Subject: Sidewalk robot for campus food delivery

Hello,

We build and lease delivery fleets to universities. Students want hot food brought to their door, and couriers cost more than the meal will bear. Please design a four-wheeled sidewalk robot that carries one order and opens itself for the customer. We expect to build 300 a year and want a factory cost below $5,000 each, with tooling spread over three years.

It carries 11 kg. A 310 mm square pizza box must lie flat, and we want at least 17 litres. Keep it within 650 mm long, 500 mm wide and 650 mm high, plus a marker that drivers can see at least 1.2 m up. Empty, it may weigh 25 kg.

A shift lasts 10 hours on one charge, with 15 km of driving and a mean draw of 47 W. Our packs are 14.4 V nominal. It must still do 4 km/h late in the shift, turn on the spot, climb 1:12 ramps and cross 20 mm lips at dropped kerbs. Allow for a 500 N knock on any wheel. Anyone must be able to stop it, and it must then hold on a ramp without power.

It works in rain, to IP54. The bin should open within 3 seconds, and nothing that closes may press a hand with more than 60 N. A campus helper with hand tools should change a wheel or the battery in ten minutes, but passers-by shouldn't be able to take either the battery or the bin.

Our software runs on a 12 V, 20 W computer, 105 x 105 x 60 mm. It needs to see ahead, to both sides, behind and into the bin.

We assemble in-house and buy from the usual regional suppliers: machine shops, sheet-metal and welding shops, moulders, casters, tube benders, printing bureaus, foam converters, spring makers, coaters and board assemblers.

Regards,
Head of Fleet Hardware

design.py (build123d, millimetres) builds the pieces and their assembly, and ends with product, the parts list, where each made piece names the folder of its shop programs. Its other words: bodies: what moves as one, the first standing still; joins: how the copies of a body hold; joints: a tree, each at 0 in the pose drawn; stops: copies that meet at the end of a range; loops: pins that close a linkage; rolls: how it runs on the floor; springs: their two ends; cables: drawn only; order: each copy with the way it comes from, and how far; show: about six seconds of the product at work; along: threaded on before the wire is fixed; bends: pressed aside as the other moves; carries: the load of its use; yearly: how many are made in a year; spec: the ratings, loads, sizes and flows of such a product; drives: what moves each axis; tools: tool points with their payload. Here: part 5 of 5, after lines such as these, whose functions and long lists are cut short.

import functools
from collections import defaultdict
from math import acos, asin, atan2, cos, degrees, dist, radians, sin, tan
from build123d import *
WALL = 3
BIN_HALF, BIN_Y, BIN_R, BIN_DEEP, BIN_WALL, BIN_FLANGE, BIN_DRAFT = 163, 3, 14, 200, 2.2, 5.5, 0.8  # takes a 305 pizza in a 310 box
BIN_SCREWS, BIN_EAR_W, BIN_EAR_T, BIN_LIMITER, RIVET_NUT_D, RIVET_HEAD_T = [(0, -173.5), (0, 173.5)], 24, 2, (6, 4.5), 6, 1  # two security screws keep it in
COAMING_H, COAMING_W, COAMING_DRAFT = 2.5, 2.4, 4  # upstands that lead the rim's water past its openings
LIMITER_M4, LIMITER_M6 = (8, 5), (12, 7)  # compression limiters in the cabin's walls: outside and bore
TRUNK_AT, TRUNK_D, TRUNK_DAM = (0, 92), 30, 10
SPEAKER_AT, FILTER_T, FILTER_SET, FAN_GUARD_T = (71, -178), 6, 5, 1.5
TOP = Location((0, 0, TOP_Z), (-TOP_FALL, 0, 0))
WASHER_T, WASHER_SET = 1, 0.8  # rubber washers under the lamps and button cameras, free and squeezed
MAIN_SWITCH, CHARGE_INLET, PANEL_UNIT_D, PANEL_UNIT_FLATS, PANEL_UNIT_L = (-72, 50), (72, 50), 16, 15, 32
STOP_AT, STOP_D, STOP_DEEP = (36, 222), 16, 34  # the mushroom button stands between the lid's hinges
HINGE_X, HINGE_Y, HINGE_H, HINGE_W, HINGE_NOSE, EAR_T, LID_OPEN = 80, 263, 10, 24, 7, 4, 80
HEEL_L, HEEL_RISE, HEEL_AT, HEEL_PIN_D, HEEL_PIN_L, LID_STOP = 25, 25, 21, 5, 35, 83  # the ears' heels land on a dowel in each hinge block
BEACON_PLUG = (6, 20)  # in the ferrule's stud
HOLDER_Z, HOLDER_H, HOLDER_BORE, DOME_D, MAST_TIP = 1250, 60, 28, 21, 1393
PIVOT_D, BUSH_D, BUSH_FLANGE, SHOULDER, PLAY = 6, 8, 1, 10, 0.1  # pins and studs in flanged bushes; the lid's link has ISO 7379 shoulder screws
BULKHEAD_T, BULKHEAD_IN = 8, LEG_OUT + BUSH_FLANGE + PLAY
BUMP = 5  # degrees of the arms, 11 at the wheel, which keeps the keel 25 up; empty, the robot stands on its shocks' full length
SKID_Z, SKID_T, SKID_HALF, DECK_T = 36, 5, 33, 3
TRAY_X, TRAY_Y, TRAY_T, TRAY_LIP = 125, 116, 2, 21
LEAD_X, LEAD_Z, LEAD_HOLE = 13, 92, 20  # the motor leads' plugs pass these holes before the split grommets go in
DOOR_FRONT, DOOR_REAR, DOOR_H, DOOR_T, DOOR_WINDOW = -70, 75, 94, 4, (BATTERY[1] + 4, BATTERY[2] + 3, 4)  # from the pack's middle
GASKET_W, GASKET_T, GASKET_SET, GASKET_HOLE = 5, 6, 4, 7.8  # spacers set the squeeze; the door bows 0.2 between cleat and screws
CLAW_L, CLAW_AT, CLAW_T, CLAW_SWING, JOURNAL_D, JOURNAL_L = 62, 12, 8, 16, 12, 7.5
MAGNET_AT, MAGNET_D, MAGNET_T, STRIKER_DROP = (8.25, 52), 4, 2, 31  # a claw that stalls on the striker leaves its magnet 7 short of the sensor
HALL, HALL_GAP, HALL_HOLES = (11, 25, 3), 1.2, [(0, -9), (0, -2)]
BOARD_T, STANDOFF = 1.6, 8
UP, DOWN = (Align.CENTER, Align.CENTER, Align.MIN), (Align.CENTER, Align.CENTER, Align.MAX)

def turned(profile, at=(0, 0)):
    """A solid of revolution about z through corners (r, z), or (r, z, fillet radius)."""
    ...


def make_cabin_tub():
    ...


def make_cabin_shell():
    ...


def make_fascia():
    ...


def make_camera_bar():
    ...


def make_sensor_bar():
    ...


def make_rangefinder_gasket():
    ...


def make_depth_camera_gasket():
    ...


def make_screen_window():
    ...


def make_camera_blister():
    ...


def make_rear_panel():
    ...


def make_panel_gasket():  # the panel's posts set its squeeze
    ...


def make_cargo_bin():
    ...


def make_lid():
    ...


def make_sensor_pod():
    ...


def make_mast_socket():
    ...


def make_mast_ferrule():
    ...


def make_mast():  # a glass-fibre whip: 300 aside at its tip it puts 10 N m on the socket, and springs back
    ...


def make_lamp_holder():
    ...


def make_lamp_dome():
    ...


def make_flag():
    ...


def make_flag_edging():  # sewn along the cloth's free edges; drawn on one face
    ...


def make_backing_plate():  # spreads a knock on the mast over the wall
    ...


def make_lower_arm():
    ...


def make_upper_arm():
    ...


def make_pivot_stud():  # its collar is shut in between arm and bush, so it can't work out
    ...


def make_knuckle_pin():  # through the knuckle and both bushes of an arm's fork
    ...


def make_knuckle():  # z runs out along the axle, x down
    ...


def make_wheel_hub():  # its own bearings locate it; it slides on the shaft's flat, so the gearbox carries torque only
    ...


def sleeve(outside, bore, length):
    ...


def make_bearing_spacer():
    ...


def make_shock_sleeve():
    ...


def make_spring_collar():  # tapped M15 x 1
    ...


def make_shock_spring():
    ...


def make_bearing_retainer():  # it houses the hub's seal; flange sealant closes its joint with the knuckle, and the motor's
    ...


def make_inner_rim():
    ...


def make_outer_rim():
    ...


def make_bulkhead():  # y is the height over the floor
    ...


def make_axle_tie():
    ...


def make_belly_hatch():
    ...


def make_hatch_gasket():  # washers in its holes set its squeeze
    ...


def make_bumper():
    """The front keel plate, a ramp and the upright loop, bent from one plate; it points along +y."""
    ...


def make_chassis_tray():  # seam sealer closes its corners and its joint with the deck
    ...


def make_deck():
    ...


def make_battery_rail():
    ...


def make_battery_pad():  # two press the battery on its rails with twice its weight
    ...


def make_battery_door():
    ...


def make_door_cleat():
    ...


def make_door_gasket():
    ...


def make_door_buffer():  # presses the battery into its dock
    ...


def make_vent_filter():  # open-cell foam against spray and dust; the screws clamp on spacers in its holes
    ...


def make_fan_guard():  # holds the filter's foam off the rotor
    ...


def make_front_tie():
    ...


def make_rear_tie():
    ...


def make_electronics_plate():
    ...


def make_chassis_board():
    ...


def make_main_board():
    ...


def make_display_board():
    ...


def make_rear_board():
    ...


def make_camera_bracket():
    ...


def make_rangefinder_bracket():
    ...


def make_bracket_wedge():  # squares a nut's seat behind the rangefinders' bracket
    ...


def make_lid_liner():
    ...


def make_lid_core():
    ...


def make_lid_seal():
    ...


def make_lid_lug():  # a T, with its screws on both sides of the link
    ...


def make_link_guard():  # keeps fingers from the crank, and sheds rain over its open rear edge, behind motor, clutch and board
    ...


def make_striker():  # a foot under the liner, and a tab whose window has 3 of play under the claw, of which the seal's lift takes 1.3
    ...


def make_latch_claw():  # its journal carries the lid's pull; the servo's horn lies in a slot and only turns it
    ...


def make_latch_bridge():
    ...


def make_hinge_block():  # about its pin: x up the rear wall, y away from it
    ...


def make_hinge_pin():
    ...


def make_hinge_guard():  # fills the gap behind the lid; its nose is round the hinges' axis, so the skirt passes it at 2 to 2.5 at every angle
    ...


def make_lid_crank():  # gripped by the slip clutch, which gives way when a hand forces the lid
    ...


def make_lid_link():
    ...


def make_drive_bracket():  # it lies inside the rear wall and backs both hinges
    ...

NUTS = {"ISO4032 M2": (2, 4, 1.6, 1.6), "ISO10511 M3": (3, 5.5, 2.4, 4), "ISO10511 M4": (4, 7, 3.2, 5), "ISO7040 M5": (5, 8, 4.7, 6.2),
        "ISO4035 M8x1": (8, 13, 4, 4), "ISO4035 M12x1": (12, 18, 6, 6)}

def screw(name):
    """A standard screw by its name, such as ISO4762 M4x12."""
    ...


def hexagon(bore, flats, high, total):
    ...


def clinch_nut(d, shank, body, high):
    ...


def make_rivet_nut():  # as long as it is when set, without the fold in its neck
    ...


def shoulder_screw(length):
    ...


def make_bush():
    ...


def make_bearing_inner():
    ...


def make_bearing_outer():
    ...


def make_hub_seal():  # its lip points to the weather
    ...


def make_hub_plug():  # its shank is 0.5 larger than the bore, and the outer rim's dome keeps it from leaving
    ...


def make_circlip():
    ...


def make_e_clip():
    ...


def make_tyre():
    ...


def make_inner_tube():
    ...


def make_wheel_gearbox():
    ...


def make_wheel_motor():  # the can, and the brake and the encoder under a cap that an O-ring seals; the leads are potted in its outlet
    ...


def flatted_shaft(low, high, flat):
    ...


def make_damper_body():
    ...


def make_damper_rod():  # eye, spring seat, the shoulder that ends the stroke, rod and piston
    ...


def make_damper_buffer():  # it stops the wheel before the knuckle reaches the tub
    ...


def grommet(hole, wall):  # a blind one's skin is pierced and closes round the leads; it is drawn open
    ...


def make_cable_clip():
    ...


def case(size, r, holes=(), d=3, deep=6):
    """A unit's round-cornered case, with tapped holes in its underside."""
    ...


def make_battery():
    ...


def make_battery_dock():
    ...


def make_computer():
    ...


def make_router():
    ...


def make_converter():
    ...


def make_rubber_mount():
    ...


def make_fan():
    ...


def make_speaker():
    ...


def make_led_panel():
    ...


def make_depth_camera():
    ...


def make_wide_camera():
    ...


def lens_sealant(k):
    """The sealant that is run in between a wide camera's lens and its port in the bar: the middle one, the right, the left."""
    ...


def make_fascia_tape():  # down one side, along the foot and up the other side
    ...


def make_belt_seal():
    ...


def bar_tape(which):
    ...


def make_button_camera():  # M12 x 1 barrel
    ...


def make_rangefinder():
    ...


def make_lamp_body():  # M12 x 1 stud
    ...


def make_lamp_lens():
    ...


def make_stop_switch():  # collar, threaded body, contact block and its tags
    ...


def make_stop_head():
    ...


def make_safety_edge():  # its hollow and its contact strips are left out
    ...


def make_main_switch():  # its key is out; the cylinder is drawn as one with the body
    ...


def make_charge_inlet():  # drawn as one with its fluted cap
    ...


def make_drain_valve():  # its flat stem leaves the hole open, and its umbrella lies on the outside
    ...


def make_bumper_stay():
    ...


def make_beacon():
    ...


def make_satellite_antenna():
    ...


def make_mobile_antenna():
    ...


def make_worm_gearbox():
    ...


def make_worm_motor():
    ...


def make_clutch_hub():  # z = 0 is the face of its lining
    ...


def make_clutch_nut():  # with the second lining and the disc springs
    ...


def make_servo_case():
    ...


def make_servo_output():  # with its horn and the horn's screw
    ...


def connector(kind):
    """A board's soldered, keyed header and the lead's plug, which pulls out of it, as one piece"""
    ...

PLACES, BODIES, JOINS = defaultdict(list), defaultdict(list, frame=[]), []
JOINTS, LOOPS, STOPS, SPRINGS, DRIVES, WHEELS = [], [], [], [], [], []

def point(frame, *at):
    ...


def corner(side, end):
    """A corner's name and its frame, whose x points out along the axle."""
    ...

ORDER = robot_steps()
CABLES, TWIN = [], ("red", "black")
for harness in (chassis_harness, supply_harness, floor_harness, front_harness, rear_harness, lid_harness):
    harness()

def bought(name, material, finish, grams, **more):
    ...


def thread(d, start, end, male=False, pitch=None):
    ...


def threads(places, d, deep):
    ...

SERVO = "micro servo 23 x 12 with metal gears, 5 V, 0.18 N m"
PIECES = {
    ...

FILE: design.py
    "End switch": bought("inductive proximity sensor M8 x 1, 12 V, 3 mm, NPN open collector, normally open", "stainless steel", "stainless steel", 10, threads=[thread(8, (0, 0, 0), (0, 0, 30), True, 1)]),
    "Safety edge": bought("self-adhesive miniature safety edge 6.5 x 4, 550 long, IP65, switches at 10 N, 8.2 kohm end resistor, with lead", "rubber EPDM", "black rubber", 13),
    "Servo case": bought(SERVO, "pa6, glass-filled", "black plastic", 12.7),
    "Servo output": bought(SERVO, "brass and pom", "white plastic", 1.1),
    "Latch sensor": bought("sealed Hall sensor 25 x 11 x 3, 5 V, open collector, 10 mT, with lead", "pa6, glass-filled", "black plastic", 2, threads=threads(HALL_HOLES, 2, HALL[2])),
    "Latch magnet": {"bought": "MAGNET 4x2"},
    "Filter spacer": bought("round spacer M4 x 5, bore 4.3, outside 8, nylon", "pa6", "white plastic", 0.2),
    "Door spacer": bought("aluminium round spacer M4 x 4, plain, outside 8", "aluminium", "aluminium", 0.4),
    "Cleat spacer": bought("aluminium round spacer M4 x 8, plain, outside 8", "aluminium", "aluminium", 0.8),
    "Limiter M4": bought("knurled compression limiter for M4, 8 x 5 x 3", "stainless steel 303", "stainless steel", 0.7),
    "Limiter M6": bought("knurled compression limiter for M6, 12 x 7 x 3", "stainless steel 303", "stainless steel", 1.8),
    "Bin limiter": bought("knurled compression limiter for M4, 6 x 4.5 x 2", "stainless steel 303", "stainless steel", 0.2),
    "Hexagon standoff": bought("brass hexagon spacer 5.5 x 10, tapped M3 through", "brass", "brass", 1.7, threads=threads([(0, 0)], 3, 10)),
    "Bumper stay": bought("male-female hexagon standoff M5 x 55 + 8, 8 across flats, black zinc steel", "steel", "blackened steel", 23, threads=[thread(5, (0, 0, 0), (0, 0, -BULKHEAD_T), True)]),
    "Door screw": bought("captive security screw M4 x 16, button head with pin hexagon", "stainless steel 304", "stainless steel", 1.8, threads=[thread(4, (0, 0, 0), (0, 0, -16), True)]),
    "Bin screw": bought("security screw M4 x 12, button head with pin hexagon", "stainless steel 304", "stainless steel", 1.5, threads=[thread(4, (0, 0, 0), (0, 0, -12), True)]),
    "Rivet nut": bought("steel rivet nut M4 with flat head 9 x 1, as set in a 3 mm wall", "zinc steel", "zinc steel", 1.4, threads=[thread(4, (0, 0, -4.2), (0, 0, -8.7))]),
    "Clinch nut M4": {"bought": "CLINCH M4"},
    "Clinch nut M6": {"bought": "CLINCH M6"},
    "Clinch standoff": {"bought": "STANDOFF M3x8"},
    "Insert M4": {"bought": "INSERT M4x6"},
    "Washer M4": {"bought": "ISO7089 M4"},
    "Large washer M4": bought("large or penny washer ISO7093 M4, 12 x 1, stainless", "stainless steel 304", "stainless steel", 0.8),
    "Large washer M5": bought("thick washer DIN 7349 M5, 15 x 2, zinc steel", "steel", "zinc steel", 2.4),
    "Large washer M6": bought("large or penny washer ISO7093 M6, 18 x 1.6, zinc steel", "steel", "zinc steel", 2.8),
    "Washer M5": {"bought": "ISO7089 M5", "finish": "stainless steel"},
    "Nut M2": {"bought": "ISO4032 M2"},
    "Washer M6": {"bought": "ISO7089 M6"},
    "E-clip": {"bought": "DIN6799 5"},
    "Heel pin": {"bought": "ISO2338 5x35", "finish": "stainless steel"},
    "Lock nut M3": {"bought": "ISO10511 M3"},
    "Lock nut M4": {"bought": "ISO10511 M4"},
    "Lock nut M5": {"bought": "ISO7040 M5"},
    "Thin nut M8": {"bought": "ISO4035 M8x1"},
    "Thin nut M12": {"bought": "ISO4035 M12x1"},
    "Connector XT60": bought("XT60 board connector with its plug, 60 A", "PA66 and tinned brass", "yellow plastic", 7),
    "Connector XT30": bought("XT30 board connector with its plug, 30 A", "PA66 and tinned brass", "yellow plastic", 2.5),
    "Connector VH2": bought("JST VH 2-way header with its plug, 10 A", "PA66 and tinned brass", "white plastic", 1.2),
    "Connector IDC16": bought("16-way box header with its ribbon plug", "PA66 and tinned brass", "black plastic", 3),
    "Connector XH2": bought("JST XH 2-way header with its plug, 3 A", "PA66 and tinned brass", "white plastic", 0.5),
    "Connector XH3": bought("JST XH 3-way header with its plug, 3 A", "PA66 and tinned brass", "white plastic", 0.7),
    "Connector XH4": bought("JST XH 4-way header with its plug, 3 A", "PA66 and tinned brass", "white plastic", 0.9),
    "Connector XH5": bought("JST XH 5-way header with its plug, 3 A", "PA66 and tinned brass", "white plastic", 1.1),
    "Connector XH6": bought("JST XH 6-way header with its plug, 3 A", "PA66 and tinned brass", "white plastic", 1.3),
    "Connector PH2": bought("JST PH 2-way header with its plug, 2 A", "PA66 and tinned brass", "white plastic", 0.3),
    "Connector PH3": bought("JST PH 3-way header with its plug, 2 A", "PA66 and tinned brass", "white plastic", 0.4),
    "Button screw M3x35": {"bought": "ISO7380 M3x35", "finish": "stainless steel"},
    "Button screw M3x6": {"bought": "ISO7380 M3x6", "finish": "stainless steel"},
    "Button screw M3x12": {"bought": "ISO7380 M3x12", "finish": "stainless steel"},
    "Button screw M4x10": {"bought": "ISO7380 M4x10", "finish": "stainless steel"},
    "Button screw M4x12": {"bought": "ISO7380 M4x12", "finish": "stainless steel"},
    "Button screw M4x16": {"bought": "ISO7380 M4x16", "finish": "stainless steel"},
    "Button screw M4x25": {"bought": "ISO7380 M4x25", "finish": "stainless steel"},
    "Button screw M4x6": {"bought": "ISO7380 M4x6", "finish": "stainless steel"},
    "Button screw M4x8": {"bought": "ISO7380 M4x8", "finish": "stainless steel"},
    "Button screw M5x12": {"bought": "ISO7380 M5x12", "finish": "stainless steel"},
    "Button screw M6x16": {"bought": "ISO7380 M6x16", "finish": "stainless steel"},
    "Cap screw M2x6": {"bought": "ISO4762 M2x6"},
    "Cap screw M2x8": {"bought": "ISO4762 M2x8"},
    "Cap screw M3x10": {"bought": "ISO4762 M3x10"},
    "Cap screw M3x30": {"bought": "ISO4762 M3x30"},
    "Cap screw M4x16": {"bought": "ISO4762 M4x16"},
    "Cap screw M4x45": {"bought": "ISO4762 M4x45"},
    "Cap screw M5x25": {"bought": "ISO4762 M5x25", "finish": "stainless steel"},
    "Cap screw M6x12": {"bought": "ISO4762 M6x12"},
    "Set screw M4x10": {"bought": "ISO4026 M4x10"},
    "Set screw M4x6": {"bought": "ISO4026 M4x6", "finish": "stainless steel"},
    "Sunk screw M4x10": {"bought": "ISO10642 M4x10", "finish": "stainless steel"},
    "Sunk screw M4x12": {"bought": "ISO10642 M4x12", "finish": "stainless steel"},
    "Sunk screw M4x8": {"bought": "ISO10642 M4x8", "finish": "stainless steel"},
    "Tapping screw 3.5x13": {"bought": "TAPPING 3.5x13"},
    "Tapping screw 3.5x9.5": {"bought": "TAPPING 3.5x9.5"},
    "Tapping screw 4.2x16": {"bought": "TAPPING 4.2x16"},
}


def suspensions(front, rear):
    return {f"{corner(side, end)[0]} suspension": front if end < 0 else rear for side in (-1, 1) for end in (-1, 1)}


product = {
    "name": "Sidewalk delivery robot",
    "yearly": 300,
    "pieces": PIECES,
    "bodies": BODIES,
    "joins": JOINS,
    "joints": JOINTS,
    "loops": LOOPS,
    "stops": STOPS,
    "springs": SPRINGS,
    "bends": [[cloth, f"{piece}-1"] for cloth in ("Flag-1", "Flag edging-1") for piece in ("Lid", "Lid liner", "Lid seal")],  # the opening lid brushes the cloth aside
    "drives": DRIVES,
    "rolls": {"along": [0, -1, 0], "wheels": WHEELS},
    "tools": [{"on": "Cargo bin-1", "at": point(TOP, 0, BIN_Y, COAMING_H + BIN_WALL - BIN_DEEP), "payload_kg": 11}],
    "carries": [{"on": ["Cargo bin-1"], "newtons": 110}],
    # Rails
    #     The controller reads the pack's voltage (16.8 V full, 12 V empty), and so its charge.
    #   Main switch: the key switch on the rear panel closes the pack's switch input, by a two-core lead to the dock. While it is open
    #     the protection board's transistors cut the pack's output, and every rail is dead.
    #   Charging, 16.8 V, 8 A, about 5 hours: capped inlet on the rear panel - 2 x 1.5 mm2 - dock - the pack's own charge port, which
    #     works with the key off and leaves the inlet's pins dead.
    #   Motor rail 14.4 V, 30 A: blade fuse and relay on the chassis board, precharged through a resistor and clamped by a
    #     suppressor diode. The relay's coil, the precharge and the four brakes are fed through the stop switch (3 A fuse, data trunk,
    #     main board, rear cable, rear board) and held by the controller's watchdog outputs. The stop, the watchdog or the loss of the
    #     battery cuts all wheel drives and lets the brakes close. The controller reads the stop and the rail: it shuts the bridges too,
    #     finds a welded contact or a blown fuse, and starts again only when told to. The switch's second pole cuts the lid's drive.
    #   12 V, 10 A: 10 A blade fuse - power trunk - converter - two wires of 1.25 mm2 - main board, fused there for computer and cameras (5 A blade),
    #     router (1 A), rear board (3 A), lamps and fans (1 A) and the step-down (2 A).
    #   5 V, 3 A: step-down on the main board, for display board and LED panel, rangefinders, latch servo and amplifier.
    #   3.3 V, 0.8 A: a regulator on each board. The boards share one CAN bus; the computer reaches it by the serial lead.
    # Loads
    #   4 wheel motors (5.5 A rated, 10 A in a turn on the spot, limited to 13 A): a MOSFET bridge each on the chassis board, an XT30 plug,
    #     two wires of 1.5 mm2. The rail carries 20 A in that turn (51% duty), and is limited to 29 A (13 A each at 55%).
    #   4 encoders (timer inputs) and 4 brakes (an output for each axle; 0.3 A each to lift, 1 W to hold): the grey six-core leads.
    #   Lid motor: DRV8871 on the rear board, by two wires; its worm holds the lid. It closes at 0.5 A (with the lid's weight 13 N at
    #     the front edge, 70 N at 90 from the hinge); 1.5 A is for opening, and for pulling the lid onto its seal past the shut switch.
    #     Up to 137 from the hinge the lid's edge is a safety edge, which reverses it at 10 N; between the hinges a guard fills the gap too.
    #   The robot drives only while the shut switch and the latch's Hall sensor (main board) both read; if not, it opens the lid again.
    #   Latch servo, 2 headlamps, 2 fans, speaker, 5 front rangefinders (I2C): main board, a lead and plug each. The inertial sensor is on it.
    #   Stop switch, 2 end switches, safety edge, 2 tail lamps, rear rangefinder, beacon (up the mast): rear board, a lead each.
    #   8 cameras (14 W): USB leads to the computer (20 W), 3 A together with its 5 V supply's loss.
    #   Router: 12 V lead, blue network lead, 3 antenna leads from the pod.
    # Energy: 4 x 3.6 V x 38 Ah = 547 Wh. A shift of 10 hours and 18 km is 3.7 hours of driving at 90 W and 6.3 of waiting at 21 W (computer
    #   idle; cameras, lamps, relay and brakes off): 465 Wh, a mean of 47 W, which leaves 15%. Driving without a pause, it lasts 6 hours.
    "cables": CABLES,
    "order": ORDER,
    "show": [
        {"light": True, "seconds": 0.3},
        {"move": {"latch": CLAW_SWING}, "seconds": 0.2},
        {"move": {"roll": 600}, "seconds": 1.8},
        {"move": suspensions(BUMP, 0), "seconds": 0.3},
        {"move": suspensions(0, BUMP), "seconds": 0.3},
        {"move": suspensions(0, 0), "seconds": 0.3},
        {"move": {"latch": 0}, "seconds": 0.3},
        {"move": {"lid": LID_OPEN}, "seconds": 2.2},
        {"move": {"lid": 0}, "seconds": 2.2},
        {"move": {"latch": CLAW_SWING}, "seconds": 0.2},
    ],
    "spec": {"size": [None, 560, MAST_TIP], "grams": 20000, "volts": 14.4, "watts": 47, "ip": 54, "run_hours": 10},
}

if __name__ == "__main__":

    def copies(name, piece):
        return [place * piece for place in PLACES[name]]

    assembly = Compound(children=[
        *copies("Cabin tub", make_cabin_tub()),  # Cabin tub
        *copies("Cabin shell", make_cabin_shell()),  # Cabin shell
        *copies("Fascia", make_fascia()),  # Fascia
        *copies("Camera bar", make_camera_bar()),  # Camera bar
        *copies("Sensor bar", make_sensor_bar()),  # Sensor bar
        *copies("Rear panel", make_rear_panel()),  # Rear panel
        *copies("Lid", make_lid()),  # Lid
        *copies("Sensor pod", make_sensor_pod()),  # Sensor pod
        *copies("Cargo bin", make_cargo_bin()),  # Cargo bin
        *copies("Screen window", make_screen_window()),  # Screen window
        *copies("Camera blister", make_camera_blister()),  # Camera blister
        *copies("Camera bracket", make_camera_bracket()),  # Camera bracket
        *copies("Rangefinder bracket", make_rangefinder_bracket()),  # Rangefinder bracket
        *copies("Bracket wedge", make_bracket_wedge()),  # Bracket wedge
        *copies("Rangefinder gasket", make_rangefinder_gasket()),  # Rangefinder gasket
        *copies("Depth camera gasket", make_depth_camera_gasket()),  # Depth camera gasket
        *copies("Panel gasket", make_panel_gasket()),  # Panel gasket
        *copies("Front tie", make_front_tie()),  # Front tie
        *copies("Rear tie", make_rear_tie()),  # Rear tie
        *copies("Lid liner", make_lid_liner()),  # Lid liner
        *copies("Lid core", make_lid_core()),  # Lid core
        *copies("Lid seal", make_lid_seal()),  # Lid seal
        *copies("Lid lug", make_lid_lug()),  # Lid lug
        *copies("Striker", make_striker()),  # Striker
        *copies("Latch claw", make_latch_claw()),  # Latch claw
        *copies("Latch bridge", make_latch_bridge()),  # Latch bridge
        *copies("Hinge block", make_hinge_block()),  # Hinge block
        *copies("Hinge pin", make_hinge_pin()),  # Hinge pin
        *copies("Hinge guard", make_hinge_guard()),  # Hinge guard
        *copies("Lid crank", make_lid_crank()),  # Lid crank
        *copies("Lid link", make_lid_link()),  # Lid link
        *copies("Link guard", make_link_guard()),  # Link guard
        *copies("Drive bracket", make_drive_bracket()),  # Drive bracket
        *copies("Mast socket", make_mast_socket()),  # Mast socket
        *copies("Backing plate", make_backing_plate()),  # Backing plate
        *copies("Mast ferrule", make_mast_ferrule()),  # Mast ferrule
        *copies("Mast", make_mast()),  # Mast
        *copies("Flag", make_flag()),  # Flag
        *copies("Lamp holder", make_lamp_holder()),  # Lamp holder
        *copies("Lamp dome", make_lamp_dome()),  # Lamp dome
        *copies("Chassis tray", make_chassis_tray()),  # Chassis tray
        *copies("Deck", make_deck()),  # Deck
        *copies("Bumper", make_bumper()),  # Bumper
        *copies("Belly hatch", make_belly_hatch()),  # Belly hatch
        *copies("Hatch gasket", make_hatch_gasket()),  # Hatch gasket
        *copies("Battery pad", make_battery_pad()),  # Battery pad
        *copies("Battery rail", make_battery_rail()),  # Battery rail
        *copies("Battery door", make_battery_door()),  # Battery door
        *copies("Door gasket", make_door_gasket()),  # Door gasket
        *copies("Door buffer", make_door_buffer()),  # Door buffer
        *copies("Door cleat", make_door_cleat()),  # Door cleat
        *copies("Vent filter", make_vent_filter()),  # Vent filter
        *copies("Fan guard", make_fan_guard()),  # Fan guard
        *copies("Electronics plate", make_electronics_plate()),  # Electronics plate
        *copies("Bulkhead", make_bulkhead()),  # Bulkhead
        *copies("Axle tie", make_axle_tie()),  # Axle tie
        *copies("Lower arm", make_lower_arm()),  # Lower arm
        *copies("Upper arm", make_upper_arm()),  # Upper arm
        *copies("Knuckle", make_knuckle()),  # Knuckle
        *copies("Knuckle pin", make_knuckle_pin()),  # Knuckle pin
        *copies("Pivot stud", make_pivot_stud()),  # Pivot stud
        *copies("Wheel hub", make_wheel_hub()),  # Wheel hub
        *copies("Bearing spacer", make_bearing_spacer()),  # Bearing spacer
        *copies("Bearing retainer", make_bearing_retainer()),  # Bearing retainer
        *copies("Inner rim", make_inner_rim()),  # Inner rim
        *copies("Outer rim", make_outer_rim()),  # Outer rim
        *copies("Shock spring", make_shock_spring()),  # Shock spring
        *copies("Spring collar", make_spring_collar()),  # Spring collar
        *copies("Shock sleeve", make_shock_sleeve()),  # Shock sleeve
        *copies("Chassis board", make_chassis_board()),  # Chassis board
        *copies("Main board", make_main_board()),  # Main board
        *copies("Display board", make_display_board()),  # Display board
        *copies("Rear board", make_rear_board()),  # Rear board
        *copies("Tyre", make_tyre()),  # Tyre
        *copies("Inner tube", make_inner_tube()),  # Inner tube
        *copies("Wheel gearbox", make_wheel_gearbox()),  # Wheel gearbox
        *copies("Wheel motor", make_wheel_motor()),  # Wheel motor
        *copies("Wheel motor shaft", flatted_shaft(-8, 22, 16)),  # Wheel motor shaft
        *copies("Damper body", make_damper_body()),  # Damper body
        *copies("Damper rod", make_damper_rod()),  # Damper rod
        *copies("Damper buffer", make_damper_buffer()),  # Damper buffer
        *copies("Bearing inner ring", make_bearing_inner()),  # Bearing inner ring
        *copies("Bearing outer ring", make_bearing_outer()),  # Bearing outer ring
        *copies("Hub seal", make_hub_seal()),  # Hub seal
        *copies("Hub plug", make_hub_plug()),  # Hub plug
        *copies("Circlip", make_circlip()),  # Circlip
        *copies("Bush", make_bush()),  # Bush
        *copies("Pivot screw", shoulder_screw(SHOULDER)),  # Pivot screw
        *copies("Trunk grommet", grommet(TRUNK_D, WALL + DECK_T)),  # Trunk grommet

        *copies("Grommet", grommet(12, TRAY_T)),  # Grommet
        *copies("Motor grommet", grommet(LEAD_HOLE, TRAY_T)),  # Motor grommet
        *copies("Mast grommet", grommet(12, WALL)),  # Mast grommet
        *copies("Camera grommet", grommet(16, WALL)),  # Camera grommet
        *copies("Rim grommet", grommet(18, WALL)),  # Rim grommet
        *copies("Drain valve", make_drain_valve()),  # Drain valve
        *copies("Sealing washer", sleeve(18, 12, WASHER_T)),  # Sealing washer
        *copies("Cable clip", make_cable_clip()),  # Cable clip
        *copies("Battery", make_battery()),  # Battery
        *copies("Battery dock", make_battery_dock()),  # Battery dock
        *copies("Computer", make_computer()),  # Computer
        *copies("Router", make_router()),  # Router
        *copies("Converter", make_converter()),  # Converter
        *copies("Rubber mount", make_rubber_mount()),  # Rubber mount
        *copies("Fan", make_fan()),  # Fan
        *copies("Speaker", make_speaker()),  # Speaker
        *copies("LED panel", make_led_panel()),  # LED panel
        *copies("Depth camera", make_depth_camera()),  # Depth camera
        *copies("Wide camera", make_wide_camera()),  # Wide camera
        *copies("Middle lens sealant", lens_sealant(0)),  # Middle lens sealant
        *copies("Right lens sealant", lens_sealant(1)),  # Right lens sealant
        *copies("Left lens sealant", lens_sealant(2)),  # Left lens sealant
        *copies("Belt seal", make_belt_seal()),  # Belt seal
        *copies("Fascia tape", make_fascia_tape()),  # Fascia tape
        *copies("Camera bar tape", bar_tape("camera")),  # Camera bar tape
        *copies("Sensor bar tape", bar_tape("sensor")),  # Sensor bar tape
        *copies("Button camera", make_button_camera()),  # Button camera
        *copies("Rangefinder", make_rangefinder()),  # Rangefinder
        *copies("Headlamp", make_lamp_body()),  # Headlamp
        *copies("Headlamp lens", make_lamp_lens()),  # Headlamp lens
        *copies("Tail lamp", make_lamp_body()),  # Tail lamp
        *copies("Tail lamp lens", make_lamp_lens()),  # Tail lamp lens
        *copies("Beacon", make_beacon()),  # Beacon
        *copies("Beacon plug", Cylinder(BEACON_PLUG[0] / 2, BEACON_PLUG[1], align=UP)),  # Beacon plug
        *copies("Flag edging", make_flag_edging()),  # Flag edging
        *copies("Stop switch", make_stop_switch()),  # Stop switch
        *copies("Stop switch head", make_stop_head()),  # Stop switch head
        *copies("Stop switch nut", sleeve(20, STOP_D, 4)),  # Stop switch nut
        *copies("Main switch", make_main_switch()),  # Main switch
        *copies("Charge inlet", make_charge_inlet()),  # Charge inlet
        *copies("Panel nut M16", hexagon(PANEL_UNIT_D, 19, 3, 3)),  # Panel nut M16
        *copies("Satellite antenna", make_satellite_antenna()),  # Satellite antenna
        *copies("Mobile antenna", make_mobile_antenna()),  # Mobile antenna
        *copies("Lid gearbox", make_worm_gearbox()),  # Lid gearbox
        *copies("Lid motor", make_worm_motor()),  # Lid motor
        *copies("Lid motor shaft", flatted_shaft(-33, 15, 12)),  # Lid motor shaft
        *copies("Clutch hub", make_clutch_hub()),  # Clutch hub
        *copies("Clutch nut", make_clutch_nut()),  # Clutch nut
        *copies("End switch", turned([(0, 0), (4, 0), (4, 30), (0, 30)])),  # End switch
        *copies("Safety edge", make_safety_edge()),  # Safety edge
        *copies("Servo case", make_servo_case()),  # Servo case
        *copies("Servo output", make_servo_output()),  # Servo output
        *copies("Latch sensor", case(HALL, 1.5, HALL_HOLES, 2, HALL[2])),  # Latch sensor
        *copies("Latch magnet", Cylinder(MAGNET_D / 2, MAGNET_T, align=UP)),  # Latch magnet
        *copies("Filter spacer", sleeve(8, 4.3, FILTER_SET)),  # Filter spacer
        *copies("Door spacer", sleeve(8, 4.3, GASKET_SET)),  # Door spacer
        *copies("Cleat spacer", sleeve(8, 4.3, GASKET_SET + DOOR_T)),  # Cleat spacer
        *copies("Limiter M4", sleeve(*LIMITER_M4, WALL)),  # Limiter M4
        *copies("Limiter M6", sleeve(*LIMITER_M6, WALL)),  # Limiter M6
        *copies("Bin limiter", sleeve(*BIN_LIMITER, BIN_EAR_T)),  # Bin limiter
        *copies("Hexagon standoff", hexagon(3, 5.5, 10, 10)),  # Hexagon standoff
        *copies("Bumper stay", make_bumper_stay()),  # Bumper stay
        *copies("Door screw", screw("ISO7380 M4x16")),  # Door screw
        *copies("Bin screw", screw("ISO7380 M4x12")),  # Bin screw
        *copies("Rivet nut", make_rivet_nut()),  # Rivet nut
        *copies("Clinch nut M4", clinch_nut(4, 5.4, 7.9, 2)),  # Clinch nut M4
        *copies("Clinch nut M6", clinch_nut(6, 8.7, 11, 4)),  # Clinch nut M6
        *copies("Clinch standoff", sleeve(4.2, 3, STANDOFF)),  # Clinch standoff
        *copies("Insert M4", turned([(2, -6), (2.5, -6), (2.5, 0), (2, 0)])),  # Insert M4
        *copies("Washer M4", sleeve(9, 4.3, 0.8)),  # Washer M4
        *copies("Large washer M4", sleeve(12, 4.3, 1)),  # Large washer M4
        *copies("Large washer M5", sleeve(15, 5.3, 2)),  # Large washer M5
        *copies("Large washer M6", sleeve(18, 6.4, 1.6)),  # Large washer M6
        *copies("Washer M5", sleeve(10, 5.3, 1)),  # Washer M5
        *copies("Nut M2", hexagon(*NUTS["ISO4032 M2"])),  # Nut M2
        *copies("Washer M6", sleeve(12, 6.4, 1.6)),  # Washer M6
        *copies("E-clip", make_e_clip()),  # E-clip
        *copies("Heel pin", Cylinder(HEEL_PIN_D / 2, HEEL_PIN_L, align=UP)),  # Heel pin
        *copies("Lock nut M3", hexagon(*NUTS["ISO10511 M3"])),  # Lock nut M3
        *copies("Lock nut M4", hexagon(*NUTS["ISO10511 M4"])),  # Lock nut M4
        *copies("Lock nut M5", hexagon(*NUTS["ISO7040 M5"])),  # Lock nut M5
        *copies("Thin nut M8", hexagon(*NUTS["ISO4035 M8x1"])),  # Thin nut M8
        *copies("Thin nut M12", hexagon(*NUTS["ISO4035 M12x1"])),  # Thin nut M12
        *copies("Connector XT60", connector("XT60")),  # Connector XT60
        *copies("Connector XT30", connector("XT30")),  # Connector XT30
        *copies("Connector VH2", connector("VH2")),  # Connector VH2
        *copies("Connector IDC16", connector("IDC16")),  # Connector IDC16
        *copies("Connector XH2", connector("XH2")),  # Connector XH2
        *copies("Connector XH3", connector("XH3")),  # Connector XH3
        *copies("Connector XH4", connector("XH4")),  # Connector XH4
        *copies("Connector XH5", connector("XH5")),  # Connector XH5
        *copies("Connector XH6", connector("XH6")),  # Connector XH6
        *copies("Connector PH2", connector("PH2")),  # Connector PH2
        *copies("Connector PH3", connector("PH3")),  # Connector PH3
        *copies("Button screw M3x35", screw("ISO7380 M3x35")),  # Button screw M3x35
        *copies("Button screw M3x6", screw("ISO7380 M3x6")),  # Button screw M3x6
        *copies("Button screw M3x12", screw("ISO7380 M3x12")),  # Button screw M3x12
        *copies("Button screw M4x10", screw("ISO7380 M4x10")),  # Button screw M4x10
        *copies("Button screw M4x12", screw("ISO7380 M4x12")),  # Button screw M4x12
        *copies("Button screw M4x16", screw("ISO7380 M4x16")),  # Button screw M4x16
        *copies("Button screw M4x25", screw("ISO7380 M4x25")),  # Button screw M4x25
        *copies("Button screw M4x6", screw("ISO7380 M4x6")),  # Button screw M4x6
        *copies("Button screw M4x8", screw("ISO7380 M4x8")),  # Button screw M4x8
        *copies("Button screw M5x12", screw("ISO7380 M5x12")),  # Button screw M5x12
        *copies("Button screw M6x16", screw("ISO7380 M6x16")),  # Button screw M6x16
        *copies("Cap screw M2x6", screw("ISO4762 M2x6")),  # Cap screw M2x6
        *copies("Cap screw M2x8", screw("ISO4762 M2x8")),  # Cap screw M2x8
        *copies("Cap screw M3x10", screw("ISO4762 M3x10")),  # Cap screw M3x10
        *copies("Cap screw M3x30", screw("ISO4762 M3x30")),  # Cap screw M3x30
        *copies("Cap screw M4x16", screw("ISO4762 M4x16")),  # Cap screw M4x16
        *copies("Cap screw M4x45", screw("ISO4762 M4x45")),  # Cap screw M4x45
        *copies("Cap screw M5x25", screw("ISO4762 M5x25")),  # Cap screw M5x25
        *copies("Cap screw M6x12", screw("ISO4762 M6x12")),  # Cap screw M6x12
        *copies("Set screw M4x10", screw("ISO4026 M4x10")),  # Set screw M4x10
        *copies("Set screw M4x6", screw("ISO4026 M4x6")),  # Set screw M4x6
        *copies("Sunk screw M4x10", screw("ISO10642 M4x10")),  # Sunk screw M4x10
        *copies("Sunk screw M4x12", screw("ISO10642 M4x12")),  # Sunk screw M4x12
        *copies("Sunk screw M4x8", screw("ISO10642 M4x8")),  # Sunk screw M4x8
        *copies("Tapping screw 3.5x13", screw("TAPPING 3.5x13")),  # Tapping screw 3.5x13
        *copies("Tapping screw 3.5x9.5", screw("TAPPING 3.5x9.5")),  # Tapping screw 3.5x9.5
        *copies("Tapping screw 4.2x16", screw("TAPPING 4.2x16")),  # Tapping screw 4.2x16
    ])
